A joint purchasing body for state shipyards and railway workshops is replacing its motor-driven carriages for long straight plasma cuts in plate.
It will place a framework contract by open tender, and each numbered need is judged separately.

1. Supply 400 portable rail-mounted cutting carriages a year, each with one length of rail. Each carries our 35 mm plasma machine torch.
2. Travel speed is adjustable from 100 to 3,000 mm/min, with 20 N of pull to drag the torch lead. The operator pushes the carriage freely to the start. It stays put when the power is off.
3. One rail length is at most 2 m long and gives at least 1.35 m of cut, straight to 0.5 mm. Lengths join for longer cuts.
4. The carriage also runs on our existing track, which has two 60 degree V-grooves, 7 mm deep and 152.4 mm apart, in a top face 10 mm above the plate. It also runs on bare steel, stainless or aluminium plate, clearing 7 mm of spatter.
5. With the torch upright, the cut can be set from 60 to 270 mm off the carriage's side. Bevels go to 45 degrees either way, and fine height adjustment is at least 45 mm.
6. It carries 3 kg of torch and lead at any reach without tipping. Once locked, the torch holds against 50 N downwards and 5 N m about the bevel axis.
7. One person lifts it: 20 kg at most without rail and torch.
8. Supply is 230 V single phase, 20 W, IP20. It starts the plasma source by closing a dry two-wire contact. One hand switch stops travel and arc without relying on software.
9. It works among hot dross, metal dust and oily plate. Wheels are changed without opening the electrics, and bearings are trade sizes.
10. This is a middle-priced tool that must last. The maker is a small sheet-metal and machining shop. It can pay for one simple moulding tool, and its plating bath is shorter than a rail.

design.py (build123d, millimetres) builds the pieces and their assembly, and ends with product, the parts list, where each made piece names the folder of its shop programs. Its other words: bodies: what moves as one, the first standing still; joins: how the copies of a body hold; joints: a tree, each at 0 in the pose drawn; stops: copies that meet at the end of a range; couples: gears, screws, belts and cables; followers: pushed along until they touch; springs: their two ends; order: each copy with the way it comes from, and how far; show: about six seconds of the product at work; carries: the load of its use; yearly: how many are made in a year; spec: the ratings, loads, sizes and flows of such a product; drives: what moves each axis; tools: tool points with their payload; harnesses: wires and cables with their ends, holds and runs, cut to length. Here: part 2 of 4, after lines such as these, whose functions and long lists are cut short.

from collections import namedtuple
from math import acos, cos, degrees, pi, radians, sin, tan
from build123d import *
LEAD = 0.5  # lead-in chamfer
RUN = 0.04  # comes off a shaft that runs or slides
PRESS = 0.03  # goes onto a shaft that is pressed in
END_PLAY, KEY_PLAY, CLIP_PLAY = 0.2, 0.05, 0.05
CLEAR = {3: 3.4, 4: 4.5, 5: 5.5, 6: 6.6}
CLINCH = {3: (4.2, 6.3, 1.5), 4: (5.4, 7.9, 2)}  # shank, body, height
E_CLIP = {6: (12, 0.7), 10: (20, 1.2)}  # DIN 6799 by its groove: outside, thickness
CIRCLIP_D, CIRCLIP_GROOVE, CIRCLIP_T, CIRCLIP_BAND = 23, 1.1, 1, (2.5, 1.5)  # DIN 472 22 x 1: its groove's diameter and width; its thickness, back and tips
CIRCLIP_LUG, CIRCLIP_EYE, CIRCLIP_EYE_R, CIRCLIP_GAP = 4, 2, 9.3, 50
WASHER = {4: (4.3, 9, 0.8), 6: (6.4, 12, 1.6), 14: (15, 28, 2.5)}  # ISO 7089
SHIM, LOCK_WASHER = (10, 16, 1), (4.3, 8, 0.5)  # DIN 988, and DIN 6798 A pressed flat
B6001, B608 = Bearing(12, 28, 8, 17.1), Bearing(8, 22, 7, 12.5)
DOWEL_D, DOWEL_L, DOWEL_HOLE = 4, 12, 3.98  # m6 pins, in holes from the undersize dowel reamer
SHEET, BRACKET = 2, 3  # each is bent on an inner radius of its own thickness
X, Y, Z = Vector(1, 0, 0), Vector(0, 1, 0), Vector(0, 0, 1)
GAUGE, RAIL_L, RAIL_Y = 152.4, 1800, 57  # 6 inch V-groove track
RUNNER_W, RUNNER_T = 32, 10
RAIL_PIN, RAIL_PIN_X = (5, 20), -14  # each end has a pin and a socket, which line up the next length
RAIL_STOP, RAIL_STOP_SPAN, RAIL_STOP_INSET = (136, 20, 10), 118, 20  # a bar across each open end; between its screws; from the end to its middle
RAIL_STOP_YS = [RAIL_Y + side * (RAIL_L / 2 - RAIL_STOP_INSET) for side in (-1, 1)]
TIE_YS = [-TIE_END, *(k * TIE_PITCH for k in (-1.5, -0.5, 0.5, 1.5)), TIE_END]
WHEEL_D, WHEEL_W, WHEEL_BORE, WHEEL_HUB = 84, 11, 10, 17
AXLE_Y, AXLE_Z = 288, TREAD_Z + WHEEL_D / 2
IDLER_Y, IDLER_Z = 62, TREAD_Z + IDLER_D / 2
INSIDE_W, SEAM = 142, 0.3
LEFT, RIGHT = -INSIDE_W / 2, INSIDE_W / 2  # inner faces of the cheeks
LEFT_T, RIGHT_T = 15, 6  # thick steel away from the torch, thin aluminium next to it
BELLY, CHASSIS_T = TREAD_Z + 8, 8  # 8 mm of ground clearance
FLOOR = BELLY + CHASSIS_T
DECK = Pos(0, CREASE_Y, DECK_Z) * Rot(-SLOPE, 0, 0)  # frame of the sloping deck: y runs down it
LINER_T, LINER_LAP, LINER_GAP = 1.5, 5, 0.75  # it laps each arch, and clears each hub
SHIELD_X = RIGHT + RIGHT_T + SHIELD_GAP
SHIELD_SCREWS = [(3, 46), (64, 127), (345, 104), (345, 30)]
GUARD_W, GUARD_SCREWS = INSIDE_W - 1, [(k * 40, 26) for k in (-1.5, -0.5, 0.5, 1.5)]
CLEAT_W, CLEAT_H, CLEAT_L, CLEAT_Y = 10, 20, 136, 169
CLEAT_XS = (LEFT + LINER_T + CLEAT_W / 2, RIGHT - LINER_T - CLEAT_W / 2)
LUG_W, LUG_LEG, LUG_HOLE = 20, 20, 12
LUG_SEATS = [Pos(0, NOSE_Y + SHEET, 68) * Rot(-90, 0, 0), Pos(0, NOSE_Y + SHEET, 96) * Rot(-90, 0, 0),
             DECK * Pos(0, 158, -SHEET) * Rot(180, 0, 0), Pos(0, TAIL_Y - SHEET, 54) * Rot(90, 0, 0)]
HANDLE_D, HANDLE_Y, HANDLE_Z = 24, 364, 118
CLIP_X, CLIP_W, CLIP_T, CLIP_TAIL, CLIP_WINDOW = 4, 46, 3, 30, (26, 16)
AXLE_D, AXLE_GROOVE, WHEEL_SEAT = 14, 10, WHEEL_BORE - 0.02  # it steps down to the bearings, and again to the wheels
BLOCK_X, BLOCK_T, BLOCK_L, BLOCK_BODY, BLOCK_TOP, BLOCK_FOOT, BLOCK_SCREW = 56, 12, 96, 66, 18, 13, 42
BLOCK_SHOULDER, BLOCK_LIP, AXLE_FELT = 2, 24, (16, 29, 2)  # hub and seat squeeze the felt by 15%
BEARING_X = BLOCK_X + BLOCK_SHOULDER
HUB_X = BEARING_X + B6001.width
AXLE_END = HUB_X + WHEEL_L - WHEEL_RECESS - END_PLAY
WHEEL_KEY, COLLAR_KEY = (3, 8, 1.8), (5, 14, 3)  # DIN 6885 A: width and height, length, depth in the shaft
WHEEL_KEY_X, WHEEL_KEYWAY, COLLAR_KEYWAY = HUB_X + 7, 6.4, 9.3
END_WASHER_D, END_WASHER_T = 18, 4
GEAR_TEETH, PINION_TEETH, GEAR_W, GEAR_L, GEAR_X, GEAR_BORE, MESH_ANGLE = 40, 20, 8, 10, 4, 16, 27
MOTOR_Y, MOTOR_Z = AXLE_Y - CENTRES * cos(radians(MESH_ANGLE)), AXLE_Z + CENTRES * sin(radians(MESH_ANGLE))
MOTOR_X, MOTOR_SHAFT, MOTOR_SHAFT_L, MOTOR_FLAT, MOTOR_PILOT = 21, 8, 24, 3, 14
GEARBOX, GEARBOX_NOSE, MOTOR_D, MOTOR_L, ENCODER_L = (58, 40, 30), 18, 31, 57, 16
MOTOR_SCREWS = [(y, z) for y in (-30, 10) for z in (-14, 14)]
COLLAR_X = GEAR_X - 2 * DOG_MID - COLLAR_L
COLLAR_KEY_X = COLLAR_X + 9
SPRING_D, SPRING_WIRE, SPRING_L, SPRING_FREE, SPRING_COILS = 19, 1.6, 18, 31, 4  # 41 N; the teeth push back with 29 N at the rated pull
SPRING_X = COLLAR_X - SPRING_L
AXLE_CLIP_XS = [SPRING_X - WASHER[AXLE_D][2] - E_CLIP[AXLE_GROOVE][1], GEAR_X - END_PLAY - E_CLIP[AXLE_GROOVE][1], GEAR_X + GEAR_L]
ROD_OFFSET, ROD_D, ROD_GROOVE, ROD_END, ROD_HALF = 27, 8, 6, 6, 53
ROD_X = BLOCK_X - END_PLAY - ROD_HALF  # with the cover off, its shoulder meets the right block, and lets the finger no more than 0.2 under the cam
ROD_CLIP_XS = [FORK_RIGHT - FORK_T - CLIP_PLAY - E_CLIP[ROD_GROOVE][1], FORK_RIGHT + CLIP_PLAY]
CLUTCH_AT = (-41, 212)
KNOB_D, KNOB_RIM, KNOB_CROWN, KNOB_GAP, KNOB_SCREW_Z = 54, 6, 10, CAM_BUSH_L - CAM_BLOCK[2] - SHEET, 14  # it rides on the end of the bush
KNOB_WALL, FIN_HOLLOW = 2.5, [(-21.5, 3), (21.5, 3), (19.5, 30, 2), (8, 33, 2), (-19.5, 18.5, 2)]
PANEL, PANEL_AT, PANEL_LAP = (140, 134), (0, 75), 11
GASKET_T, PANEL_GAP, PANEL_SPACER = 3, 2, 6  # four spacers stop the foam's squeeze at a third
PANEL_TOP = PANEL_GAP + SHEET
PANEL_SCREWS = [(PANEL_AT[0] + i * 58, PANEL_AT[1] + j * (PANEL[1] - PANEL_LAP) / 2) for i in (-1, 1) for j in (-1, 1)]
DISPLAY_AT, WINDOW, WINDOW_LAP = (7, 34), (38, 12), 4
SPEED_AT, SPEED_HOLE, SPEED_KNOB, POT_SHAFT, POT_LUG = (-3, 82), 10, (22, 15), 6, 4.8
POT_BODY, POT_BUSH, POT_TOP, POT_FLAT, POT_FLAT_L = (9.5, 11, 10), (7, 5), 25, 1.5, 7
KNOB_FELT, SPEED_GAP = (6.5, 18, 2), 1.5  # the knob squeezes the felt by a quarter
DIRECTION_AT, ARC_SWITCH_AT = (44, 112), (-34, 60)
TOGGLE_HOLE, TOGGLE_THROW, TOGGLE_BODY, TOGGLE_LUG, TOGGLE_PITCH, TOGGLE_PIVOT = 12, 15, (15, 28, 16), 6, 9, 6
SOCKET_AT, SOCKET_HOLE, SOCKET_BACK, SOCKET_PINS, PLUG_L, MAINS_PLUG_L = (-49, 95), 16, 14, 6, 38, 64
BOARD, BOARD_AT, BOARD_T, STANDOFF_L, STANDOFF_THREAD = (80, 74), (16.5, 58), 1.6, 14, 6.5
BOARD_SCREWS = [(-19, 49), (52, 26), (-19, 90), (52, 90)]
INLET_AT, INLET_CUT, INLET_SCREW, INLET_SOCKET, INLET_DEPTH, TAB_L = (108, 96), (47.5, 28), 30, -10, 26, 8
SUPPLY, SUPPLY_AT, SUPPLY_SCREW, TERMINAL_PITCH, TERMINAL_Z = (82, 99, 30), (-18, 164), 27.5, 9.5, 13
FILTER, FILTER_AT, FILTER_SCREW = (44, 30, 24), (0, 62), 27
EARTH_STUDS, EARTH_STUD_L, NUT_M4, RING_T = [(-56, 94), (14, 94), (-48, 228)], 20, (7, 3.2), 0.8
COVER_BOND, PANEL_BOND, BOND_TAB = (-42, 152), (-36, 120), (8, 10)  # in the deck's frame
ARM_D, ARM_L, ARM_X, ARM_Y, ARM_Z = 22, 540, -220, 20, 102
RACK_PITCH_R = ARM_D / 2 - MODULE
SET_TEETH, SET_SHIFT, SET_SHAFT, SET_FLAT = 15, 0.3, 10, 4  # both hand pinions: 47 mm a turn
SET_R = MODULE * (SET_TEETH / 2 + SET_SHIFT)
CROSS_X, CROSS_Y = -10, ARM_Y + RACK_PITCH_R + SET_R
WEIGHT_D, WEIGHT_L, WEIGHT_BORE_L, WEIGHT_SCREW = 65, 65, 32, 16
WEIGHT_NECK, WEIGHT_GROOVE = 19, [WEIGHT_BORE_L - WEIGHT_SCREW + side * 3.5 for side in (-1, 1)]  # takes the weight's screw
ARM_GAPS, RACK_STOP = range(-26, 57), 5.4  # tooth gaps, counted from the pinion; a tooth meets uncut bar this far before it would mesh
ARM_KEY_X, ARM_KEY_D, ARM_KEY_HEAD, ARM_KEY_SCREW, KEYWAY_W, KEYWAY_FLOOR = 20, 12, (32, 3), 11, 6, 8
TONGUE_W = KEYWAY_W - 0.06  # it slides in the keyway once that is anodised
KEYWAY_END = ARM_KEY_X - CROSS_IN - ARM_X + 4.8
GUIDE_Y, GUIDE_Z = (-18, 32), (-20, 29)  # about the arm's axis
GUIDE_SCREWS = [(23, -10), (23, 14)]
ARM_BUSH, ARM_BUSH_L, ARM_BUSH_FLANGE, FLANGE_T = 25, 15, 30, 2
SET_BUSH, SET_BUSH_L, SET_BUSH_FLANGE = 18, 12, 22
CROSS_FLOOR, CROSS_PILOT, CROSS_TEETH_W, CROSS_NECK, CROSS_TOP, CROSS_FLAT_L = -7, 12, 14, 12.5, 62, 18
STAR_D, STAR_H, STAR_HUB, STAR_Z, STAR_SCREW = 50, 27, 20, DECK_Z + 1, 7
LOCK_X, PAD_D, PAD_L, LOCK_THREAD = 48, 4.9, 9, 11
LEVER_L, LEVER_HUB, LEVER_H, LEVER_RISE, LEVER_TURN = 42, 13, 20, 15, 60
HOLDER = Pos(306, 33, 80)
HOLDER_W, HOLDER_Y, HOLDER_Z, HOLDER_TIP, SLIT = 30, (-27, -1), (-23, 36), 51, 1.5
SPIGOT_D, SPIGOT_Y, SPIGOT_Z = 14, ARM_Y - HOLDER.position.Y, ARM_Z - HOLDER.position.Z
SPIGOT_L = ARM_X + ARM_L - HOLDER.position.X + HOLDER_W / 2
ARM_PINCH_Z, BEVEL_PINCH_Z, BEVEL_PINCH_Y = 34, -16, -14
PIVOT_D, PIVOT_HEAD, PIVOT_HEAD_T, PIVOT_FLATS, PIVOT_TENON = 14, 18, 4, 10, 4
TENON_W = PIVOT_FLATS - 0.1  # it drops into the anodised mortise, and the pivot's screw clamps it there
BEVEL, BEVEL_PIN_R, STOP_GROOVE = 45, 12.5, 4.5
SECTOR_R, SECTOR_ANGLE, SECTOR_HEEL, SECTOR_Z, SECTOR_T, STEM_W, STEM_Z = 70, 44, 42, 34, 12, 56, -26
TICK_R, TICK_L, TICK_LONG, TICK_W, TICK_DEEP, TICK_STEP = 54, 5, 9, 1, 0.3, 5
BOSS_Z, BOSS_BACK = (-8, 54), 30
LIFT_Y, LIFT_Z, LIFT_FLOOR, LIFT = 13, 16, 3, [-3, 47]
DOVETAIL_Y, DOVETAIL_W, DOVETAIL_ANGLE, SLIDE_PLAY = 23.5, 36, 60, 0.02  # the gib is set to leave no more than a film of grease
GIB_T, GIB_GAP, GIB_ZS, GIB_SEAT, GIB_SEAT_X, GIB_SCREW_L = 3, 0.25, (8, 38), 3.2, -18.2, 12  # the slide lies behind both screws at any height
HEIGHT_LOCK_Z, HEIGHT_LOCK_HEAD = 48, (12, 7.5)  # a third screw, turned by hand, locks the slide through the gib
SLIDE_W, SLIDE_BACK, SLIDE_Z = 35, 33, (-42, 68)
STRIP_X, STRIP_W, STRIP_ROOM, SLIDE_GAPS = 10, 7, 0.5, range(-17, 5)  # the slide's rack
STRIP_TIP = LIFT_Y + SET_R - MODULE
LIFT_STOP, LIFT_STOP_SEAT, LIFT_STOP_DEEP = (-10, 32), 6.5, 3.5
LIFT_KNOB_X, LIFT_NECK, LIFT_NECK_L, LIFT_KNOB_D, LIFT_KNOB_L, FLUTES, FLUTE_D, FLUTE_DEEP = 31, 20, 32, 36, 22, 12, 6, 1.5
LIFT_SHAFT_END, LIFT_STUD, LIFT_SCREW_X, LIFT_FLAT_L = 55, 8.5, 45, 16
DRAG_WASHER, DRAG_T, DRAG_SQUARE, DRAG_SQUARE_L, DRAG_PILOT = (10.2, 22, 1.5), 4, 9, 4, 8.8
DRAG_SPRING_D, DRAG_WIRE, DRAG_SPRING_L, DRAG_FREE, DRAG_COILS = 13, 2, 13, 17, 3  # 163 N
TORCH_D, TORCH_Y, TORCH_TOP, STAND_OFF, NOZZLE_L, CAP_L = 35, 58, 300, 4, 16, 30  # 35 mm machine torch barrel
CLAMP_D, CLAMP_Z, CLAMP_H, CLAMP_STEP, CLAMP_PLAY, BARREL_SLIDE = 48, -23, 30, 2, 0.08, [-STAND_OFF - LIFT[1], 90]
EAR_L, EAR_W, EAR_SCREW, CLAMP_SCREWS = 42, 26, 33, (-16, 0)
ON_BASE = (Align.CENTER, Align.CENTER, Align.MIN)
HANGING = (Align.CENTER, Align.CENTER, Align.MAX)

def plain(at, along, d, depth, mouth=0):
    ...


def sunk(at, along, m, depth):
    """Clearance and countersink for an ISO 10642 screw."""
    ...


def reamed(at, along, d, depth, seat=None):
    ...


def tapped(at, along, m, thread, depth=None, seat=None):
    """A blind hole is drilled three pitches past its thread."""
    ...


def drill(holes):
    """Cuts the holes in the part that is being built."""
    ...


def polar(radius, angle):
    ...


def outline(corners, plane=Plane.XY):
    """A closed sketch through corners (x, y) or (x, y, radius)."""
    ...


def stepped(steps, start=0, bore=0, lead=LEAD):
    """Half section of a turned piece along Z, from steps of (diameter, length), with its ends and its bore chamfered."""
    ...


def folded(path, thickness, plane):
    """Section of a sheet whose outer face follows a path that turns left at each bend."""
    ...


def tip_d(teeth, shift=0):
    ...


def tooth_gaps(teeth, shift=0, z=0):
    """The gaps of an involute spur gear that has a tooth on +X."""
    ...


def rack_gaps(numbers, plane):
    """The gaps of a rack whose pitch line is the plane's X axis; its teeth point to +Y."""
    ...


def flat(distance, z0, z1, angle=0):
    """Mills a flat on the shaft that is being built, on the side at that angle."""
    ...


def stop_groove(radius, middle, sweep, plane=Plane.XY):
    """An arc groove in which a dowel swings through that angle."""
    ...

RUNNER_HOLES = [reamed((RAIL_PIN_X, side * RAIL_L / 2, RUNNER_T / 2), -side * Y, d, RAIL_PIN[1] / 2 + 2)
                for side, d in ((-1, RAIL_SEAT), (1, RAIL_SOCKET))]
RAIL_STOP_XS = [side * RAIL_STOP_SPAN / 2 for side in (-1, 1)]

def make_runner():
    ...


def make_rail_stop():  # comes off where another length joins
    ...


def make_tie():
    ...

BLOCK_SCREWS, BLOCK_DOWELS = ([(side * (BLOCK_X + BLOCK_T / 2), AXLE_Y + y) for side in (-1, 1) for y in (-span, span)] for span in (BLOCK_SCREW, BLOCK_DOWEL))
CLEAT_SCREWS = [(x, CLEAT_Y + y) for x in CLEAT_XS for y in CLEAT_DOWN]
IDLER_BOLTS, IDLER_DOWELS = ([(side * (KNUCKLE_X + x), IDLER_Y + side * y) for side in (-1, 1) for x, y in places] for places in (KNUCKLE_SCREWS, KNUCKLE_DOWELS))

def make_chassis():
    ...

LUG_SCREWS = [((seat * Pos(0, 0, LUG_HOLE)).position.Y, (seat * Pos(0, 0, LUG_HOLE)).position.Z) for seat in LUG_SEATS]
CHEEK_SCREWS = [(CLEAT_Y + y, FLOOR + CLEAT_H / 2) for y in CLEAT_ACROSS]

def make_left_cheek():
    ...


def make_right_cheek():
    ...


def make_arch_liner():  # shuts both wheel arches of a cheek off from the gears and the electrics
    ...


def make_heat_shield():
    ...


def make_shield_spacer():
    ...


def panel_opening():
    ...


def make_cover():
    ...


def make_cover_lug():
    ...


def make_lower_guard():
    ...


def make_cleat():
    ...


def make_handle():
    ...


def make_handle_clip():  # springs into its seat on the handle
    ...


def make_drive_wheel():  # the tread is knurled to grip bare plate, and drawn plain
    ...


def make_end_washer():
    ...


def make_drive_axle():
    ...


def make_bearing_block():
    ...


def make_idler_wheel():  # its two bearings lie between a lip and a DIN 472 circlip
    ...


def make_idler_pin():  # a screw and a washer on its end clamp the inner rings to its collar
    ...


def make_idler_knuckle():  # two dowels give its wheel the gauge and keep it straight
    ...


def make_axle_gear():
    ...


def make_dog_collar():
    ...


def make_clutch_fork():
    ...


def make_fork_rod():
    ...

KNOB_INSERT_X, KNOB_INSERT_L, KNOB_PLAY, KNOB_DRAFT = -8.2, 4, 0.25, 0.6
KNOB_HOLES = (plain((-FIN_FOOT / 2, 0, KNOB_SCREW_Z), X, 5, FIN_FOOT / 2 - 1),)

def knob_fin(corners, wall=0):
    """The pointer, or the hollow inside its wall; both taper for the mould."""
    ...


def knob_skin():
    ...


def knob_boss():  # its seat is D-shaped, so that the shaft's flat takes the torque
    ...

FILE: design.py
def make_clutch_knob(holes=KNOB_HOLES):
    skin, inner = knob_skin(), KNOB_D / 2 - KNOB_WALL
    with BuildPart() as knob:
        add(skin)
        revolve(outline([(0, 0), (inner, 0), (inner - 0.2, KNOB_RIM - 2, 1), (KNOB_D / 4, KNOB_CROWN - KNOB_WALL), (0, KNOB_CROWN - KNOB_WALL)], Plane.XZ),
                mode=Mode.SUBTRACT)  # cored out
        add(knob_fin(FIN_HOLLOW, KNOB_WALL), mode=Mode.SUBTRACT)
        add(knob_boss())
        add(skin, mode=Mode.INTERSECT)
        drill(holes)
    return knob.part


def make_clutch_spring():
    return make_ring(SPRING_D - 2 * SPRING_WIRE, SPRING_D, SPRING_L)


# ---------------------------------------------------------------- Arm
def make_arm():
    with BuildPart() as arm:
        start, end = WEIGHT_GROOVE
        revolve(stepped([(ARM_D, start), (WEIGHT_NECK, end - start), (ARM_D, ARM_L - SPIGOT_L - end), (SPIGOT_D - RUN, SPIGOT_L)], lead=1))
        teeth = rack_gaps(ARM_GAPS, Plane((RACK_PITCH_R, 0, CROSS_X - ARM_X), x_dir=Z, z_dir=Y))
        extrude(teeth, ARM_D / 2, both=True, mode=Mode.SUBTRACT)
        with BuildSketch(Plane((0, -KEYWAY_FLOOR, 0), x_dir=Z, z_dir=-Y)):
            SlotCenterToCenter(2 * KEYWAY_END, KEYWAY_W)
        extrude(amount=ARM_D, mode=Mode.SUBTRACT)
    return arm.part


WEIGHT_BORE = reamed((0, 0, 0), -Z, ARM_D + 0.1, WEIGHT_BORE_L)
WEIGHT_HOLE = tapped((WEIGHT_D / 2, 0, -WEIGHT_SCREW), -X, 6, WEIGHT_D / 2 - 8, WEIGHT_D / 2 - 8)._replace(mouth=0)


def make_counterweight():
    with BuildPart() as weight:
        revolve(stepped([(WEIGHT_D, WEIGHT_L)], -WEIGHT_L, lead=2))
        drill([WEIGHT_BORE, WEIGHT_HOLE])
    return weight.part


GUIDE_BORE = reamed((RIGHT, 0, 0), -X, ARM_BUSH, INSIDE_W)
GUIDE_SEAT = reamed((CROSS_X, CROSS_Y - ARM_Y, GUIDE_Z[1]), -Z, SET_BUSH, GUIDE_Z[1] - CROSS_FLOOR)
GUIDE_PILOT = reamed(GUIDE_SEAT.at, -Z, SET_SHAFT, GUIDE_Z[1] - GUIDE_Z[0])
GUIDE_HOLES = [tapped((LOCK_X, 0, GUIDE_Z[1]), -Z, 6, LOCK_THREAD, GUIDE_Z[1] - ARM_D / 2), reamed((ARM_KEY_X, 0, GUIDE_Z[0]), Z, ARM_KEY_D, 12),
               *(tapped((ARM_KEY_X, side * ARM_KEY_SCREW, GUIDE_Z[0]), Z, 4, 8.5) for side in (-1, 1)),
               *(tapped((x, y, z), way, 6, 17) for x, way in ((LEFT, X), (RIGHT, -X)) for y, z in GUIDE_SCREWS)]


def make_arm_guide():
    with BuildPart() as guide:
        with Locations((LEFT, GUIDE_Y[0], GUIDE_Z[0])):
            Box(INSIDE_W, GUIDE_Y[1] - GUIDE_Y[0], GUIDE_Z[1] - GUIDE_Z[0], align=Align.MIN)
        drill([GUIDE_BORE, reamed((LEFT, 0, 0), X, ARM_BUSH, ARM_BUSH_L), GUIDE_PILOT, GUIDE_SEAT, *GUIDE_HOLES])
    return guide.part


KEY_SHANK, KEY_TOP = -GUIDE_Z[0] - ARM_BUSH / 2, -GUIDE_Z[0] - KEYWAY_FLOOR - 0.3
KEY_HOLES = [plain((0, side * ARM_KEY_SCREW, 0), -Z, CLEAR[4], ARM_KEY_HEAD[1]) for side in (-1, 1)]


def make_arm_key():  # keeps the arm from rolling, and ends its way in
    """It is slipped in after the arm, so that the keyway lines its tongue up, and is then screwed tight."""
    half = TONGUE_W / 2
    flank = [(half, KEY_SHANK), (ARM_KEY_D, KEY_SHANK), (ARM_KEY_D, KEY_TOP), (half - LEAD, KEY_TOP), (half, KEY_TOP - LEAD)]
    with BuildPart() as key:
        revolve(stepped([ARM_KEY_HEAD, (ARM_KEY_D - RUN, KEY_TOP)], -ARM_KEY_HEAD[1]))
        for side in (-1, 1):
            extrude(outline([(side * y, z) for y, z in flank], Plane.YZ), ARM_KEY_D, both=True, mode=Mode.SUBTRACT)
        drill(KEY_HOLES)
    return key.part


CROSS_SHOULDER = GUIDE_Z[1] - SET_BUSH_L - END_PLAY - CROSS_FLOOR


def make_arm_pinion():
    with BuildPart() as pinion:
        revolve(stepped([(SET_SHAFT - RUN, CROSS_PILOT), (tip_d(SET_TEETH, SET_SHIFT), CROSS_TEETH_W), (CROSS_NECK, CROSS_SHOULDER - CROSS_TEETH_W),
                         (SET_SHAFT - RUN, CROSS_TOP - CROSS_SHOULDER)], -CROSS_PILOT))
        extrude(tooth_gaps(SET_TEETH, SET_SHIFT), CROSS_TEETH_W, dir=Z, mode=Mode.SUBTRACT)
        flat(SET_FLAT, CROSS_TOP - CROSS_FLAT_L, CROSS_TOP, 180)
    return pinion.part


def make_pinion_bush():
    with BuildPart() as bush:
        revolve(stepped([(SET_BUSH + PRESS, SET_BUSH_L), (SET_BUSH_FLANGE, FLANGE_T)], -SET_BUSH_L, SET_SHAFT))
    return bush.part


def make_lock_pad():
    with BuildPart() as pad:
        revolve(stepped([(PAD_D, PAD_L)]))
    return pad.part


# ---------------------------------------------------------------- Torch holder
HOLDER_T = HOLDER_Y[1] - HOLDER_Y[0]
HOLDER_HOLES = [reamed((0, HOLDER_Y[0], 0), Y, PIVOT_D, HOLDER_T, (PIVOT_HEAD + 0.5, PIVOT_HEAD_T)),
                reamed((-HOLDER_W / 2, SPIGOT_Y, SPIGOT_Z), X, SPIGOT_D, HOLDER_W),
                tapped((0, HOLDER_Y[0], ARM_PINCH_Z), Y, 6, HOLDER_T, HOLDER_T, (CLEAR[6], SPIGOT_Y - HOLDER_Y[0])),
                tapped((-HOLDER_W / 2, BEVEL_PINCH_Y, BEVEL_PINCH_Z), X, 6, HOLDER_W, HOLDER_W, (CLEAR[6], HOLDER_W / 2))]


def bevel_groove():
    return stop_groove(BEVEL_PIN_R, 270, 2 * BEVEL, Plane.XZ.offset(-HOLDER_Y[1]))


def holder_outline():
    side = HOLDER_W / 2
    corners = [(-side, HOLDER_Z[0], 3), (side, HOLDER_Z[0], 3), (side, HOLDER_Z[1], 3), (0, HOLDER_TIP, 1), (-side, HOLDER_Z[1], 3)]
    return outline(corners, Plane.XZ.offset(-HOLDER_Y[0]))


def make_holder_block():
    """The upper slit clamps the arm's spigot, the lower one the bevel pivot. The point reads against the scale."""
    with BuildPart() as block:
        extrude(holder_outline(), HOLDER_T, dir=Y)
        drill(HOLDER_HOLES)
        extrude(bevel_groove(), STOP_GROOVE, dir=-Y, mode=Mode.SUBTRACT)
        Box(SLIT, 4 * HOLDER_T, -HOLDER_Z[0], align=HANGING, mode=Mode.SUBTRACT)
        with Locations((0, SPIGOT_Y, SPIGOT_Z)):
            Box(HOLDER_W, SLIT, HOLDER_TIP, align=ON_BASE, mode=Mode.SUBTRACT)
    return block.part


PIVOT_L = PIVOT_TENON - HOLDER_Y[0]
PIVOT_HOLE = sunk((0, 0, 0), Z, 6, PIVOT_L)


def make_bevel_pivot():
    with BuildPart() as pivot:
        revolve(stepped([(PIVOT_HEAD, PIVOT_HEAD_T - END_PLAY), (PIVOT_D - RUN, PIVOT_L - PIVOT_HEAD_T + END_PLAY)]))
        for angle in (90, 270):  # tenon
            flat(TENON_W / 2, PIVOT_L - PIVOT_TENON - END_PLAY, PIVOT_L, angle)
        drill([PIVOT_HOLE])
    return pivot.part


SWIVEL_SEAT = reamed((STEM_W / 2, LIFT_Y, LIFT_Z), -X, SET_BUSH, STEM_W / 2 - LIFT_FLOOR + SHIM[2])
SWIVEL_PILOT = reamed(SWIVEL_SEAT.at, -X, SET_SHAFT, STEM_W)
SWIVEL_HOLES = [tapped((0, PIVOT_TENON, 0), Y, 6, 12), reamed((0, 0, -BEVEL_PIN_R), Y, DOWEL_HOLE, SECTOR_T),
                tapped((LIFT_STOP[0], 0, LIFT_STOP[1]), Y, 4, DOVETAIL_Y, DOVETAIL_Y, (8, LIFT_STOP_SEAT))]
TICKS = [(polar(TICK_R, 90 + a), polar(TICK_R + (TICK_L if a % 15 else TICK_LONG), 90 + a)) for a in range(-BEVEL, BEVEL + 1, TICK_STEP)]
GIB_Y = (DOVETAIL_Y + BOSS_BACK) / 2
GIB_HOLES = [tapped((-STEM_W / 2, GIB_Y, z), X, 3, 10, 10) for z in (*GIB_ZS, HEIGHT_LOCK_Z)]
GIB_SEATS = [plain((GIB_SEAT_X, GIB_Y, z), -X, GIB_SEAT, GIB_T) for z in (*GIB_ZS, HEIGHT_LOCK_Z)]


def way_half(y):
    """From the middle of the dovetail way to its fixed flank, or to the face of the gib."""
    return DOVETAIL_W / 2 - (y - DOVETAIL_Y) / tan(radians(DOVETAIL_ANGLE))


def pivot_mortise():
    with BuildSketch(Plane.XZ) as mortise:
        RectangleRounded(PIVOT_D + 2, PIVOT_FLATS, 3.2)
    return mortise.sketch


def make_swivel():
    """Protractor plate; the boss on its back holds the height pinion and the dovetail way."""
    half = [(STEM_W / 2, STEM_Z, 4), (STEM_W / 2, SECTOR_Z, 3.5), (SECTOR_HEEL, SECTOR_Z, 6), polar(2 * SECTOR_R, 90 - SECTOR_ANGLE)]
    with BuildPart() as swivel:
        with BuildSketch(Plane.XZ) as plate:
            add(outline([*half, *((-x, *rest) for x, *rest in reversed(half))]))
            Circle(SECTOR_R, mode=Mode.INTERSECT)
            fillet(plate.vertices().group_by(Axis.Y)[-1], 3)
        extrude(amount=-SECTOR_T)
        with Locations((0, SECTOR_T, BOSS_Z[0])):
            Box(STEM_W, BOSS_BACK - SECTOR_T, BOSS_Z[1] - BOSS_Z[0], align=(Align.CENTER, Align.MIN, Align.MIN))
        way = outline([*((way_half(y), y) for y in (DOVETAIL_Y, BOSS_BACK)), *((-way_half(y) - GIB_T, y) for y in (BOSS_BACK, DOVETAIL_Y))])
        extrude(way, SECTOR_R, both=True, mode=Mode.SUBTRACT)
        with Locations((STRIP_X, STRIP_TIP - STRIP_ROOM, 0)):  # room for the rack
            Box(STRIP_W + 2 * STRIP_ROOM, DOVETAIL_Y - STRIP_TIP + STRIP_ROOM, 2 * SECTOR_R, align=(Align.CENTER, Align.MIN, Align.CENTER), mode=Mode.SUBTRACT)
        extrude(pivot_mortise(), PIVOT_TENON, dir=Y, mode=Mode.SUBTRACT)
        with BuildSketch(Plane.XZ):
            for inner, outer in TICKS:
                SlotCenterPoint((Vector(inner) + Vector(outer)) / 2, outer, TICK_W)
        extrude(amount=-TICK_DEEP, mode=Mode.SUBTRACT)
        drill([SWIVEL_PILOT, SWIVEL_SEAT, *SWIVEL_HOLES, *GIB_HOLES])
    return swivel.part


GIB_EDGES = (DOVETAIL_Y + GIB_GAP, BOSS_BACK - GIB_GAP)
GIB_SECTION = [*((-way_half(y), y) for y in GIB_EDGES), *((-way_half(y) - GIB_T, y) for y in reversed(GIB_EDGES))]


def make_gib():  # takes up the slide's play and wear; the tips of its two screws keep it in the way
    with BuildPart() as gib:
        extrude(outline(GIB_SECTION, Plane.XY.offset(BOSS_Z[0])), BOSS_Z[1] - BOSS_Z[0], dir=Z)
        drill(GIB_SEATS)
    return gib.part


SLIDE_FRONT, SLIDE_NECK = DOVETAIL_Y + SLIDE_PLAY, BOSS_BACK + 0.3
SLIDE_NECK_W = 2 * (way_half(SLIDE_NECK) - SLIDE_PLAY)
SLIDE_HOLES = [sunk((0, SLIDE_FRONT, z), Y, 5, SLIDE_BACK - SLIDE_FRONT) for z in CLAMP_SCREWS]


def lift_groove():
    with BuildSketch(Plane.XZ.offset(-SLIDE_FRONT)) as groove:
        with Locations((LIFT_STOP[0], LIFT_STOP[1] - sum(LIFT) / 2)):
            SlotOverall(LIFT[1] - LIFT[0] + 4, STOP_GROOVE, rotation=90)
    return groove.sketch


def make_height_slide():
    land = SLIDE_NECK - (SLIDE_W - SLIDE_NECK_W) / 2 * tan(radians(DOVETAIL_ANGLE))
    half = [(SLIDE_W / 2, SLIDE_FRONT), (SLIDE_W / 2, land), (SLIDE_NECK_W / 2, SLIDE_NECK), (SLIDE_W / 2, SLIDE_NECK), (SLIDE_W / 2, SLIDE_BACK)]
    length = SLIDE_Z[1] - SLIDE_Z[0]
    with BuildPart() as slide:
        extrude(outline([*half, *((-x, y) for x, y in reversed(half))], Plane.XY.offset(SLIDE_Z[0])), length, dir=Z)
        with Locations((STRIP_X, STRIP_TIP, SLIDE_Z[0])):
            Box(STRIP_W, SLIDE_FRONT - STRIP_TIP, length, align=(Align.CENTER, Align.MIN, Align.MIN))
        teeth = rack_gaps(SLIDE_GAPS, Plane((STRIP_X, LIFT_Y + SET_R, LIFT_Z), x_dir=Z, z_dir=X))
        extrude(teeth, STRIP_W, both=True, mode=Mode.SUBTRACT)
        extrude(lift_groove(), LIFT_STOP_DEEP, dir=Y, mode=Mode.SUBTRACT)
        drill(SLIDE_HOLES)
    return slide.part


LIFT_JOURNAL = -STEM_W / 2 - LEAD - DRAG_SQUARE_L
LIFT_TEETH_END = STEM_W / 2 - SET_BUSH_L - END_PLAY
LIFT_STUD_END = -STEM_W / 2 - DRAG_WASHER[2] - DRAG_T - DRAG_SPRING_L  # a washer screwed to this end gives the drag spring its length
LIFT_STUD_HOLE = tapped((0, 0, LIFT_STUD_END), Z, 5, 10.5)


def make_height_pinion():
    with BuildPart() as pinion:
        revolve(stepped([(LIFT_STUD, LIFT_JOURNAL - LIFT_STUD_END), (SET_SHAFT - RUN, LIFT_FLOOR - LIFT_JOURNAL),
                         (tip_d(SET_TEETH, SET_SHIFT), LIFT_TEETH_END - LIFT_FLOOR), (SET_SHAFT - RUN, LIFT_SHAFT_END - LIFT_TEETH_END)], LIFT_STUD_END))
        extrude(tooth_gaps(SET_TEETH, SET_SHIFT, LIFT_FLOOR), LIFT_TEETH_END - LIFT_FLOOR, dir=Z, mode=Mode.SUBTRACT)
        flat(SET_FLAT, LIFT_SHAFT_END - LIFT_FLAT_L, LIFT_SHAFT_END, 270)
        for angle in range(0, 360, 90):
            flat((DRAG_SQUARE - RUN) / 2, LIFT_JOURNAL, LIFT_JOURNAL + DRAG_SQUARE_L, angle)
        drill([LIFT_STUD_HOLE])
    return pinion.part


def make_drag_disc():  # turns with the pinion on its square, and slides up as the friction washer wears
    with BuildPart() as disc:
        revolve(stepped([(DRAG_WASHER[1], DRAG_T)], bore=DRAG_PILOT))
        Box(DRAG_SQUARE, DRAG_SQUARE, DRAG_T, align=ON_BASE, mode=Mode.SUBTRACT)
    return disc.part


def make_drag_spring():
    return make_ring(DRAG_SPRING_D - 2 * DRAG_WIRE, DRAG_SPRING_D, DRAG_SPRING_L)


LIFT_KNOB_BORE = reamed((0, 0, 0), Z, SET_SHAFT, LIFT_SHAFT_END - LIFT_KNOB_X + 2)
LIFT_KNOB_HOLE = tapped((0, -LIFT_NECK / 2, LIFT_SCREW_X - LIFT_KNOB_X), Y, 4, 7, 7)._replace(mouth=0)
FLUTE_PLACES = [polar(LIFT_KNOB_D / 2 + FLUTE_D / 2 - FLUTE_DEEP, (k + 0.5) * 360 / FLUTES) for k in range(FLUTES)]


def make_height_knob():
    with BuildPart() as knob:
        revolve(stepped([(LIFT_NECK, LIFT_NECK_L), (LIFT_KNOB_D, LIFT_KNOB_L)], lead=1.5))
        drill([LIFT_KNOB_BORE, LIFT_KNOB_HOLE, *(plain((*p, LIFT_NECK_L), Z, FLUTE_D, LIFT_KNOB_L) for p in FLUTE_PLACES)])
    return knob.part


CLAMP_BORE = reamed((0, TORCH_Y, CLAMP_Z + CLAMP_H), -Z, TORCH_D, CLAMP_H)
CLAMP_HOLES = [tapped((EAR_SCREW, TORCH_Y + EAR_W / 2, CLAMP_Z + CLAMP_H / 2), -Y, 6, EAR_W, EAR_W, (CLEAR[6], EAR_W / 2)),
               *(tapped((0, SLIDE_BACK, z), Y, 5, 9, 9) for z in CLAMP_SCREWS)]


def clamp_outline():
    with BuildSketch(Plane.XY.offset(CLAMP_Z)) as plan:
        with Locations((0, TORCH_Y)):
            Circle(CLAMP_D / 2)
            Rectangle(CLAMP_D, TORCH_Y - SLIDE_BACK + CLAMP_STEP, align=(Align.CENTER, Align.MAX))
            Rectangle(EAR_L, EAR_W, align=(Align.MIN, Align.CENTER))
        fillet([corner for corner in plan.vertices() if abs(corner.Y - TORCH_Y) > 1], 5.5)
    return plan.sketch


def make_torch_clamp():
    with BuildPart() as clamp:
        extrude(clamp_outline(), CLAMP_H, dir=Z)
        with Locations((0, SLIDE_BACK, CLAMP_Z)):  # channel that squares it on the slide
            Box(SLIDE_W + 2 * CLAMP_PLAY, CLAMP_STEP, CLAMP_H, align=(Align.CENTER, Align.MAX, Align.MIN), mode=Mode.SUBTRACT)
        drill([CLAMP_BORE, *CLAMP_HOLES])
        with Locations((0, TORCH_Y, CLAMP_Z)):
            Box(EAR_L, SLIT, CLAMP_H, align=(Align.MIN, Align.CENTER, Align.MIN), mode=Mode.SUBTRACT)
    return clamp.part


# ---------------------------------------------------------------- Control panel
def panel_blank(hole):
    with BuildSketch() as blank:
        with Locations(PANEL_AT):
            RectangleRounded(*PANEL, 5)
        with Locations(*PANEL_SCREWS):
            Circle(hole / 2, mode=Mode.SUBTRACT)
    return blank.sketch


def make_panel():
    with BuildPart() as panel:
        with BuildSketch():
            add(panel_blank(CLEAR[3]))
            for places, d in (([DIRECTION_AT, ARC_SWITCH_AT], TOGGLE_HOLE + 0.2), ([SOCKET_AT], SOCKET_HOLE + 0.2), ([SPEED_AT], SPEED_HOLE),
                              (BOARD_SCREWS, CLINCH[3][0]), ([PANEL_BOND], 4)):
                with Locations(*places):
                    Circle(d / 2, mode=Mode.SUBTRACT)
            with Locations(DISPLAY_AT):
                RectangleRounded(*WINDOW, 1.5, mode=Mode.SUBTRACT)
        extrude(amount=SHEET)
    return panel.part


def make_panel_gasket():  # drawn at its free thickness
    with BuildPart() as gasket:
        with BuildSketch():
            add(panel_blank(PANEL_SPACER))
            add(panel_opening(), mode=Mode.SUBTRACT)
        extrude(amount=GASKET_T)
    return gasket.part


def make_display_window():
    with BuildPart() as window:
        with BuildSketch():
            RectangleRounded(WINDOW[0] + 2 * WINDOW_LAP, WINDOW[1] + 2 * WINDOW_LAP, 2)
        extrude(amount=SHEET)
    return window.part


BOARD_HOLES = [(x - BOARD_AT[0], y - BOARD_AT[1]) for x, y in BOARD_SCREWS]


def make_control_board():
    with BuildPart() as board:
        Box(*BOARD, BOARD_T, align=ON_BASE)
        drill(plain((x, y, 0), Z, 3.2, BOARD_T) for x, y in BOARD_HOLES)
        drill(plain(Vector(SPEED_AT) - Vector(BOARD_AT) + side * POT_LUG * Y, Z, 2.8, BOARD_T) for side in (-1, 1))
    return board.part


# ---------------------------------------------------------------- Standard parts
def make_ring(bore, outside, length):
    with BuildPart() as ring:
        Cylinder(outside / 2, length, align=ON_BASE)
        Hole(bore / 2)
    return ring.part


def hexagon(across, z=0):
    with BuildSketch(Plane.XY.offset(z)) as sketch:
        RegularPolygon(across / 2, 6, major_radius=False)
    return sketch.sketch


def shank(m, length):
    return [(0, -length), (0.4 * m, -length), (m / 2, 0.1 * m - length)]


SMALL_KEY = {3: 2, 4: 2.5, 5: 3, 6: 4}


def make_cap_screw(m, length):
    head, key = {4: (7, 3), 5: (8.5, 4), 6: (10, 5)}[m]
    with BuildPart() as screw:
        revolve(outline([*shank(m, length), (m / 2, 0), (head / 2, 0), (head / 2, 0.9 * m), (head / 2 - 0.1 * m, m), (0, m)], Plane.XZ))
        extrude(hexagon(key, m), -0.55 * m, mode=Mode.SUBTRACT)
    return screw.part


def make_button_screw(m, length):
    with BuildPart() as screw:
        revolve(outline([*shank(m, length), (m / 2, 0), (0.95 * m, 0), (0.95 * m, 0.08 * m), (0.65 * m, 0.55 * m, 0.45 * m), (0, 0.55 * m)], Plane.XZ))
        extrude(hexagon(SMALL_KEY[m], 0.55 * m), -0.35 * m, mode=Mode.SUBTRACT)
    return screw.part


def make_sunk_screw(m, length):
    with BuildPart() as screw:
        revolve(outline([*shank(m, length), (m / 2, -0.62 * m), (1.12 * m, 0), (0, 0)], Plane.XZ))
        extrude(hexagon(SMALL_KEY[m]), -0.44 * m, mode=Mode.SUBTRACT)
    return screw.part


def make_set_screw(m, length, socket=True):
    with BuildPart() as screw:
        revolve(outline([*shank(m, length), (m / 2, 0), (0, 0)], Plane.XZ))
        if socket:
            extrude(hexagon(m / 2), -0.39 * length, mode=Mode.SUBTRACT)
    return screw.part


def make_nut(m, across, height, collar=0):
    with BuildPart() as nut:
        extrude(hexagon(across), height)
        if collar:
            Cylinder(0.47 * across, height + collar, align=ON_BASE)
            fillet(nut.edges().sort_by(Axis.Z)[-1], 1)
        Hole(m / 2)
    return nut.part


def make_clinch_nut(m):
    shank_d, body, height = CLINCH[m]
    with BuildPart() as nut:
        Cylinder(body / 2, height, align=ON_BASE)
        Cylinder(shank_d / 2, 0.9, align=HANGING)
        Hole(m / 2)
    return nut.part


def make_standoff():
    with BuildPart() as standoff:
        Cylinder(CLINCH[3][0] / 2, STANDOFF_L, align=ON_BASE)
        drill([plain((0, 0, STANDOFF_L), -Z, 3, STANDOFF_THREAD)])
    return standoff.part


def make_insert():
    with BuildPart() as insert:
        Cylinder(2.5, KNOB_INSERT_L, align=HANGING)
        Hole(2)
    return insert.part


def make_e_clip(groove):
    outside, thickness = E_CLIP[groove]
    with BuildPart() as clip:
        with BuildSketch():
            Circle(outside / 2)
            Circle(groove / 2, mode=Mode.SUBTRACT)
            Rectangle(outside, 0.84 * groove, align=(Align.MIN, Align.CENTER), mode=Mode.SUBTRACT)
        extrude(amount=thickness)
    return clip.part


def make_circlip():  # as it sits in its groove
    back, tip = CIRCLIP_BAND
    ends = (-CIRCLIP_GAP / 2, CIRCLIP_GAP / 2)
    with BuildPart() as clip:
        with BuildSketch():
            Circle(CIRCLIP_D / 2)
            with Locations(((back - tip) / 2, 0)):
                Circle((CIRCLIP_D - back - tip) / 2, mode=Mode.SUBTRACT)
            Polygon((0, 0), *(polar(CIRCLIP_D, end) for end in ends), align=None, mode=Mode.SUBTRACT)
            with Locations(*(polar(CIRCLIP_EYE_R, end) for end in ends)):
                Circle(CIRCLIP_LUG / 2)
                Circle(CIRCLIP_EYE / 2, mode=Mode.SUBTRACT)
        extrude(amount=CIRCLIP_T)
    return clip.part


def make_dowel(d=DOWEL_D, length=DOWEL_L):
    with BuildPart() as dowel:
        revolve(stepped([(d, length)], lead=d / 10))
    return dowel.part


def make_key(width, length, _depth):
    with BuildPart() as key:
        with BuildSketch(Plane((0, 0, 0), x_dir=Z, z_dir=X)):
            SlotOverall(length, width)
        extrude(amount=width)
    return key.part


def make_bearing_ring(bearing, inner):
    with BuildPart() as ring:
        add(make_ring(bearing.bore, bearing.inner, bearing.width) if inner else make_ring(bearing.inner + 0.1, bearing.outside, bearing.width))
        chamfer(ring.edges().filter_by(GeomType.CIRCLE).group_by(SortBy.RADIUS)[0 if inner else -1], 0.3)
    return ring.part


def make_arm_bush():  # its bore closes to E9 when it is pressed in
    with BuildPart() as bush:
        revolve(stepped([(ARM_BUSH, ARM_BUSH_L), (ARM_BUSH_FLANGE, FLANGE_T)], -ARM_BUSH_L, ARM_D + 0.06))
    return bush.part


def make_lever(stud):
    """Adjustable clamping lever with an M6 stud; the handle points to +X."""
    hub = LEVER_HUB / 2
    with BuildPart() as lever:
        with BuildSketch(Plane(Pos(0, 0, LEVER_H - 8) * Rot(0, -LEVER_RISE, 0))):
            add(outline([(0, -4.5), (LEVER_L, -3.5, 3), (LEVER_L, 3.5, 3), (0, 4.5)]))
        extrude(amount=6)
        fillet(lever.faces().sort_by(SortBy.AREA)[-2:].edges(), 1.5)
        revolve(outline([*shank(6, stud), (3, 0), (5, 0), (5, 4), (hub, 4), (hub, LEVER_H, 1.5), (3, LEVER_H), (3, LEVER_H + 1.5, 1), (0, LEVER_H + 1.5)], Plane.XZ))
    return lever.part


def make_height_lock():  # its head is knurled, and drawn plain
    radius, height = HEIGHT_LOCK_HEAD[0] / 2, HEIGHT_LOCK_HEAD[1]
    with BuildPart() as screw:
        revolve(outline([*shank(3, GIB_SCREW_L), (1.5, 0), (3, 0), (3, 2.5), (radius, 2.5), (radius, height), (0, height)], Plane.XZ))
    return screw.part


def make_star_knob():
    with BuildPart() as knob:
        with BuildSketch(Plane.XY.offset(STAR_H / 2)) as star:
            Circle(STAR_D / 2)
            with PolarLocations(STAR_D / 2 + 4, 7):
                Circle(8, mode=Mode.SUBTRACT)
            fillet(star.vertices(), 3)
        extrude(amount=STAR_H / 2)
        fillet(knob.faces().filter_by(Axis.Z).edges(), 2.5)
        Cylinder(STAR_HUB / 2, STAR_H / 2, align=ON_BASE)
        drill([plain((0, 0, 0), Z, SET_SHAFT, ARM_Z + CROSS_FLOOR + CROSS_TOP - STAR_Z), plain((0, 0, STAR_SCREW), Y, 4, STAR_HUB), plain((0, 0, STAR_H), -Z, 24, 0.8)])
    return knob.part


# ---------------------------------------------------------------- Bought units
MOTOR_TAIL = GEARBOX_NOSE - GEARBOX[0] - MOTOR_L - ENCODER_L


def make_gearmotor():
    with BuildPart() as motor:
        with Locations((GEARBOX_NOSE, 0, 0)):
            Box(*GEARBOX, align=(Align.MAX, Align.CENTER, Align.MIN))
        fillet(motor.edges().filter_by(Axis.Z), 4)
        Cylinder(MOTOR_PILOT / 2, BRACKET - LEAD, align=HANGING)
        with Locations(Plane((MOTOR_TAIL, 0, MOTOR_D / 2 + LEAD), z_dir=X)):
            Cylinder(MOTOR_D / 2 - 1.5, ENCODER_L, align=ON_BASE)
            with Locations((0, 0, ENCODER_L)):
                Cylinder(MOTOR_D / 2, MOTOR_L + 1, align=ON_BASE)
        drill([plain((0, 0, -BRACKET), Z, MOTOR_SHAFT + 0.05, GEARBOX[2]), *(plain((y, z, 0), Z, 4, 8) for y, z in MOTOR_SCREWS)])
    return motor.part


def make_gearmotor_shaft():
    with BuildPart() as shaft:
        revolve(stepped([(MOTOR_SHAFT - 0.02, MOTOR_SHAFT_L + GEARBOX[2] - BRACKET - 0.1)], -MOTOR_SHAFT_L))
        flat(MOTOR_FLAT, -MOTOR_SHAFT_L, -MOTOR_SHAFT_L / 2, 90)
    return shaft.part


SUPPLY_TERMINALS = {name: (k - 3) * TERMINAL_PITCH for k, name in enumerate(("L", "N", "FG", "V-", "V+"))}
SUPPLY_FRONT = -SUPPLY[1] / 2


def make_power_supply():
    with BuildPart() as supply:
        Box(*SUPPLY, align=ON_BASE)
        with Locations((0, SUPPLY_FRONT, 6)):
            Box(SUPPLY[0] - 2, 28, SUPPLY[2], align=ON_BASE, mode=Mode.SUBTRACT)
        with BuildSketch(Plane((0, 7, SUPPLY[2]))):  # vents
            with GridLocations(8, 26, 9, 3):
                SlotOverall(20, 3, rotation=90)
        extrude(amount=-1, mode=Mode.SUBTRACT)
        drill(plain((0, side * SUPPLY_SCREW, 0), Z, 3, 5) for side in (-1, 1))
    return supply.part


def make_supply_terminals():
    with BuildPart() as block:
        with Locations((SUPPLY_TERMINALS["FG"], SUPPLY_FRONT + 1, 6)):
            Box(5 * TERMINAL_PITCH + 2, 13, 14, align=(Align.CENTER, Align.MIN, Align.MIN))
        drill(plain((x, SUPPLY_FRONT + 7, 20), -Z, 7, 3) for x in SUPPLY_TERMINALS.values())
    return block.part


def make_bonding_stud():
    with BuildPart() as stud:
        Cylinder(2, 10, align=ON_BASE)
        chamfer(stud.edges().sort_by(Axis.Z)[-1], 0.4)
    return stud.part


def make_bonding_tab():
    with BuildPart() as tab:
        extrude(folded([(-4, 0), (BOND_TAB[0], 0), BOND_TAB], RING_T, Plane.XZ), 3.15, both=True)
        drill([plain((0, 0, 0), Z, WASHER[4][0], RING_T)])
    return tab.part

def make_tie_mount():
    with BuildPart() as mount:
        Box(13, 13, 1.5, align=ON_BASE)
        Box(6, 8, 4, align=ON_BASE)
        with Locations((0, 0, 1.5)):
            Box(6, 3.2, 1.3, align=ON_BASE, mode=Mode.SUBTRACT)
    return mount.part


def make_cable_tie():
    """Drawn round the mains cord and the arc-start cable, with its tail uncut."""
    with BuildPart() as tie:
        with BuildSketch():
            Circle(7.3)
            with Locations((0, 6)):
                Rectangle(58, 1.3, align=Align.MIN)
                Rectangle(7, 5, align=Align.MIN)
            Circle(6, mode=Mode.SUBTRACT)
        extrude(amount=2.4, both=True)
    return tie.part


FILTER_TABS = (16, 7)


def make_mains_filter():
    with BuildPart() as can:
        Box(*FILTER, align=ON_BASE)
        fillet(can.edges().filter_by(Axis.Z), 3)
        with BuildSketch():
            SlotCenterToCenter(2 * FILTER_SCREW, 12)
        extrude(amount=1)
        drill(plain((side * FILTER_SCREW, 0, 0), Z, CLEAR[4], 1) for side in (-1, 1))
    return can.part


def make_filter_terminals():
    with BuildPart() as lid:
        Box(FILTER[0] - 4, FILTER[1] - 4, 2, align=ON_BASE)
        with GridLocations(2 * FILTER_TABS[0], 2 * FILTER_TABS[1], 2, 2):
            Box(0.8, 6.3, TAB_L, align=ON_BASE)
    return lid.part


INLET_FLANGE, INLET_TABS = 3, {"L": (0, -8), "N": (-12, -8), "PE": (12, -8)}


def coupler_face(grow, z):
    """IEC 60320 C13 and C14."""
    w, h = 11.5 + grow, 7.8 + grow
    return outline([(-w, -h, 2), (w, -h, 2), (w, h - 5), (w - 5, h), (5 - w, h), (-w, h - 5)], Plane((INLET_SOCKET, 0, z)))


def make_mains_inlet():
    with BuildPart() as inlet:
        Box(2 * INLET_SCREW + 10, INLET_CUT[1] + 4, INLET_FLANGE, align=HANGING)
        Box(INLET_CUT[0] - 0.5, INLET_CUT[1] - 0.5, INLET_DEPTH, align=ON_BASE)
        fillet(inlet.edges().filter_by(Axis.Z), 3)
        extrude(coupler_face(0, -INLET_FLANGE), 17, dir=Z, mode=Mode.SUBTRACT)
        with Locations((6.5, 0, -INLET_FLANGE)):  # fuse drawer
            Box(6, 24, 1, align=HANGING)
        extrude(outline([(-9, -INLET_FLANGE), (-9, -4), (0, -4.5), (9, -8), (9, -INLET_FLANGE)], Plane.YZ.offset(12)), 11, dir=X)  # power switch
        with Locations(*[(x, y, INLET_DEPTH) for x, y in INLET_TABS.values()]):
            Box(0.8, 6.3, TAB_L, align=ON_BASE)
        drill(plain((side * INLET_SCREW, 0, 0), -Z, CLEAR[3], INLET_FLANGE) for side in (-1, 1))
    return inlet.part


def make_mains_plug():
    with BuildPart() as plug:
        extrude(coupler_face(0.02, -INLET_FLANGE), 17, dir=Z)
        extrude(coupler_face(1, -INLET_FLANGE), 32, dir=-Z)
        with Locations(Plane((INLET_SOCKET, 0, -INLET_FLANGE - 32), z_dir=-Z)):
            Cone(8, 5, MAINS_PLUG_L - 32, align=ON_BASE)
    return plug.part


def make_toggle_switch():
    with BuildPart() as switch:
        with Locations((0, 0, -SHEET)):
            Box(*TOGGLE_BODY, align=HANGING)
            Cylinder(TOGGLE_HOLE / 2, 11, align=ON_BASE)
        with Locations((0, 0, -SHEET - TOGGLE_BODY[2])), GridLocations(0, TOGGLE_PITCH, 1, 3):
            Box(4, 0.8, TOGGLE_LUG, align=HANGING)
        with Locations((0, 0, TOGGLE_PIVOT)):
            Sphere(3.55, mode=Mode.SUBTRACT)
            Cone(2, 4.2, 4, align=ON_BASE, mode=Mode.SUBTRACT)
    return switch.part


def make_toggle_lever():
    with BuildPart() as lever:
        Sphere(3.5)
        revolve(outline([(0, 0), (1.6, 0), (2.8, 22, 2.4), (0, 22)], Plane.XZ))
    return lever.part


def make_speed_pot():
    with BuildPart() as pot:
        Box(*POT_BODY, align=ON_BASE)
        Cylinder(POT_BUSH[0] / 2, POT_BODY[2] + POT_BUSH[1], align=ON_BASE)
        drill([plain((0, 0, 2), Z, POT_SHAFT + 0.06, POT_TOP)])
    return pot.part


def make_pot_shaft():
    with BuildPart() as shaft:
        revolve(stepped([(POT_SHAFT, POT_TOP - 2)], 2))
        flat(POT_FLAT, POT_TOP - POT_FLAT_L, POT_TOP, 270)
    return shaft.part


def make_speed_knob():
    radius, height, bore_l = SPEED_KNOB[0] / 2, SPEED_KNOB[1], POT_TOP - STANDOFF_L - SPEED_GAP
    with BuildPart() as knob:
        revolve(outline([(0, 0), (radius + 1, 0), (radius + 1, 2), (radius, 3), (radius - 1, height, 1.5), (0, height)], Plane.XZ))
        with Locations((0, 0, 4)), PolarLocations(radius + 0.3, 12):
            Cylinder(1.5, height, align=ON_BASE, mode=Mode.SUBTRACT)
        with BuildSketch():
            Circle(POT_SHAFT / 2)
            split(bisect_by=Plane.ZX.offset(-POT_FLAT))
        extrude(amount=bore_l, mode=Mode.SUBTRACT)
        drill([plain((0, 0, 0), Z, POT_SHAFT, bore_l - POT_FLAT_L + LEAD)])
    return knob.part


def make_arc_socket():
    with BuildPart() as socket:
        revolve(stepped([(SOCKET_HOLE, SOCKET_BACK - 4), (19, 2), (SOCKET_HOLE, 6)], 4 - SOCKET_BACK))
        with Locations((0, 0, -SOCKET_BACK)), GridLocations(SOCKET_PINS, 0, 2, 1):
            Cylinder(1.2, 4, align=ON_BASE)
    return socket.part


def make_arc_plug():
    with BuildPart() as plug:
        revolve(stepped([(19, 10), (15, 16), (12, PLUG_L - 26)]))
        with Locations((0, 0, PLUG_L - 5)):  # cable clamp
            Box(17, 5, 6)
        drill([plain((0, 0, 0), Z, SOCKET_HOLE, 6)])
    return plug.part


def make_torch_barrel():
    with BuildPart() as barrel:
        revolve(stepped([(TORCH_D - RUN, TORCH_TOP - STAND_OFF - NOZZLE_L - CAP_L)], NOZZLE_L + CAP_L))
    return barrel.part


def make_torch_cap():
    with BuildPart() as cap:
        revolve(outline([(0, NOZZLE_L), (11, NOZZLE_L), (15, NOZZLE_L + 10, 5), (15, NOZZLE_L + CAP_L), (0, NOZZLE_L + CAP_L)], Plane.XZ))
    return cap.part


def make_torch_nozzle():
    with BuildPart() as nozzle:
        revolve(outline([(0, 4), (1, 4), (1, 0), (4, 0), (10, 9, 3), (10, NOZZLE_L), (0, NOZZLE_L)], Plane.XZ))
    return nozzle.part


# ---------------------------------------------------------------- Places
def facing(at, z_dir, x_dir):
    return Location(Plane(at, x_dir=x_dir, z_dir=z_dir))


def across(x, y=0, z=0, side=1):
    """A piece whose own Z runs across the carriage, toward that side."""
    return facing((x, y, z), side * X, Y)


def on_axle(x, side=1):
    return across(side * x, AXLE_Y, AXLE_Z, side)


def on_idler(x, side):
    return across(side * x, IDLER_Y, IDLER_Z, side)


def on_cheek(at, side):
    return across(OUTER[side], *at, side)


def point(place, x=0, y=0, z=0):
    return [round(v, 3) for v in (place * Pos(x, y, z)).position]


def way(place, x, y, z):
    return [round(v, 5) for v in (place * Pos(x, y, z)).position - place.position]


SIDES, FLIP = (-1, 1), Rot(180, 0, 0)
INNER, OUTER = {-1: LEFT, 1: RIGHT}, {-1: LEFT - LEFT_T, 1: RIGHT + RIGHT_T}
RUNNERS = [Pos(side * GAUGE / 2, RAIL_Y, 0) * Rot(0, 0, 90 - 90 * side) for side in SIDES]
LUGS = [Pos(INNER[side], 0, 0) * seat * Rot(0, 0, 90 + 90 * side) for side in SIDES for seat in LUG_SEATS]
CLUTCH = DECK * Pos(*CLUTCH_AT)
FASCIA = DECK * Pos(0, 0, PANEL_TOP)
BONDS = [DECK * Pos(*COVER_BOND) * FLIP, FASCIA * Pos(*PANEL_BOND) * FLIP]
INLET = across(OUTER[-1], *INLET_AT)
MOTOR = across(MOTOR_X, MOTOR_Y, MOTOR_Z)
LIFT_AXIS = HOLDER * across(0, LIFT_Y, LIFT_Z)
DRAG = LIFT_AXIS * FLIP * Pos(0, 0, STEM_W / 2)
DRAG_SEAT = DRAG * Pos(0, 0, DRAG_WASHER[2] + DRAG_T)
TORCH = Pos(HOLDER.position.X, HOLDER.position.Y + TORCH_Y, STAND_OFF)
ARM_LOCK = Pos(LOCK_X, ARM_Y, ARM_Z + ARM_D / 2 + PAD_L + 16) * Rot(0, 0, 60)
HOLDER_LOCK = HOLDER * facing((0, HOLDER_Y[0], ARM_PINCH_Z), -Y, X) * Rot(0, 0, 214)
BEVEL_LOCK = HOLDER * facing((-HOLDER_W / 2, BEVEL_PINCH_Y, BEVEL_PINCH_Z), -X, -Y) * Rot(0, 0, -12)
TORCH_LOCK = HOLDER * facing(CLAMP_HOLES[0].at, Y, Z) * Rot(0, 0, -42)
HEIGHT_LOCK = HOLDER * across(GIB_SEAT_X - GIB_SCREW_L, GIB_Y, HEIGHT_LOCK_Z, -1)
TIE_MOUNT = Pos(*SUPPLY_AT, FLOOR + SUPPLY[2]) * Pos(-9, -8)
CORD_TIE = facing((-115, -183, 50), (0, 2, 1), (-8, -1, 2))
RING_TOP = FLOOR + NUT_M4[1] + RING_T

if __name__ == "__main__":
    runner, tie, cleat, lug, spacer = make_runner(), make_tie(), make_cleat(), make_cover_lug(), make_shield_spacer()
    wheel, end_washer, block, liner = make_drive_wheel(), make_end_washer(), make_bearing_block(), make_arch_liner()
    idler, idler_pin, knuckle = make_idler_wheel(), make_idler_pin(), make_idler_knuckle()
    pinion_bush, lever, dowel = make_pinion_bush(), make_lever(25), make_dowel()
    assembly = Compound(children=[
        *[place * runner for place in RUNNERS],  # Runner
        *[Pos(0, RAIL_Y + y, 0) * tie for y in TIE_YS],  # Rail tie
        *[place * facing(RUNNER_HOLES[0].at - Y * RAIL_PIN[1] / 2, Y, X) * make_dowel(*RAIL_PIN) for place in RUNNERS],  # Rail pin
        *[Pos(0, y, RUNNER_T) * make_rail_stop() for y in RAIL_STOP_YS],  # Rail stop
        *[Pos(x, y, RUNNER_T + RAIL_STOP[2]) * make_sunk_screw(6, 16) for y in RAIL_STOP_YS for x in RAIL_STOP_XS],  # Rail stop screw

        Pos(0, 0, BELLY) * make_chassis(),  # Chassis-1
        *[Pos(*p, FLOOR - DOWEL_L / 2) * dowel for p in BLOCK_DOWELS + IDLER_DOWELS],  # Chassis dowel
        Pos(0, 0, FLOOR) * make_lower_guard(),  # Lower guard-1
        *[Pos(*p, FLOOR + SHEET) * make_button_screw(4, 8) for p in GUARD_SCREWS],  # Guard screw
        *[Pos(x, CLEAT_Y, FLOOR) * cleat for x in CLEAT_XS],  # Cleat
        *[Pos(*p, FLOOR + CLEAT_H) * make_cap_screw(5, 25) for p in CLEAT_SCREWS],  # Cleat screw
        *[across(x) * liner for x in (LEFT, RIGHT - LINER_T)],  # Arch liner
        across(OUTER[-1]) * make_left_cheek(),  # Left cheek-1
        across(RIGHT) * make_right_cheek(),  # Right cheek-1
        *[on_cheek(p, -1) * make_sunk_screw(5, 25) for p in CHEEK_SCREWS],  # Long cheek screw
        *[on_cheek(p, 1) * make_sunk_screw(5, 16) for p in CHEEK_SCREWS],  # Cheek screw
        Pos(0, 0, 0) * make_cover(),  # Cover-1
        *[place * lug for place in LUGS],  # Cover lug
        *[place * across(SHEET, 0, LUG_HOLE) * make_clinch_nut(4) for place in LUGS],  # Lug nut
        *[on_cheek(p, -1) * make_sunk_screw(4, 20) for p in LUG_SCREWS],  # Long cover screw
        *[on_cheek(p, 1) * make_sunk_screw(4, 12) for p in LUG_SCREWS],  # Cover screw
        across(LEFT, HANDLE_Y, HANDLE_Z) * make_handle(),  # Handle-1
        across(CLIP_X, HANDLE_Y, HANDLE_Z) * make_handle_clip(),  # Handle clip-1
        on_cheek((HANDLE_Y, HANDLE_Z), -1) * make_sunk_screw(6, 30),  # Long handle screw-1
        on_cheek((HANDLE_Y, HANDLE_Z), 1) * make_sunk_screw(6, 20),  # Handle screw-1
        across(SHIELD_X) * make_heat_shield(),  # Heat shield-1
        *[across(OUTER[1], *p) * spacer for p in SHIELD_SCREWS],  # Shield spacer
        *[across(SHIELD_X + SHEET, *p) * make_button_screw(4, 14) for p in SHIELD_SCREWS],  # Shield screw

        on_axle(0) * make_drive_axle(),  # Drive axle-1
        *[across(side * (BLOCK_X + BLOCK_T / 2), AXLE_Y, AXLE_Z) * Rot(0, 90 - 90 * side, 0) * Pos(0, 0, -BLOCK_T / 2) * block for side in SIDES],  # Bearing block
        *[Pos(*p, FLOOR + BLOCK_FOOT) * make_cap_screw(6, 20) for p in BLOCK_SCREWS],  # Block screw
        *[on_axle(BEARING_X, side) * make_bearing_ring(B6001, False) for side in SIDES],  # Axle bearing outer ring
        *[on_axle(BEARING_X, side) * make_bearing_ring(B6001, True) for side in SIDES],  # Axle bearing inner ring
        *[on_axle(HUB_X, side) * make_ring(*AXLE_FELT) for side in SIDES],  # Felt ring
        *[on_axle(HUB_X, side) * wheel for side in SIDES],  # Drive wheel
        *[on_axle(WHEEL_KEY_X, side) * Pos(WHEEL_BORE / 2 - WHEEL_KEY[2], 0, 0) * make_key(*WHEEL_KEY) for side in SIDES],  # Wheel key
        *[on_axle(AXLE_END + END_PLAY, side) * end_washer for side in SIDES],  # End washer
        *[on_axle(AXLE_END + END_PLAY + END_WASHER_T, side) * make_sunk_screw(4, 12) for side in SIDES],  # Wheel screw
        on_axle(GEAR_X) * make_axle_gear(),  # Axle gear-1
        on_axle(GEAR_X) * make_ring(AXLE_D + 0.02, GEAR_BORE, GEAR_L),  # Gear bush-1
        *[on_axle(x) * make_e_clip(AXLE_GROOVE) for x in AXLE_CLIP_XS],  # Axle clip
        on_axle(COLLAR_X) * make_dog_collar(),  # Dog collar-1
        on_axle(COLLAR_KEY_X) * Pos(AXLE_D / 2 - COLLAR_KEY[2], 0, 0) * make_key(*COLLAR_KEY),  # Collar key-1
        on_axle(SPRING_X) * make_clutch_spring(),  # Clutch spring-1
        on_axle(SPRING_X - WASHER[AXLE_D][2]) * make_ring(*WASHER[AXLE_D]),  # Spring seat-1
        Pos(0, AXLE_Y, AXLE_Z) * make_clutch_fork(),  # Clutch fork-1
        on_axle(ROD_X) * Pos(ROD_OFFSET, 0, 0) * make_fork_rod(),  # Fork rod-1
        *[on_axle(x) * Pos(ROD_OFFSET, 0, 0) * Rot(0, 0, -90) * make_e_clip(ROD_GROOVE) for x in ROD_CLIP_XS],  # Rod clip
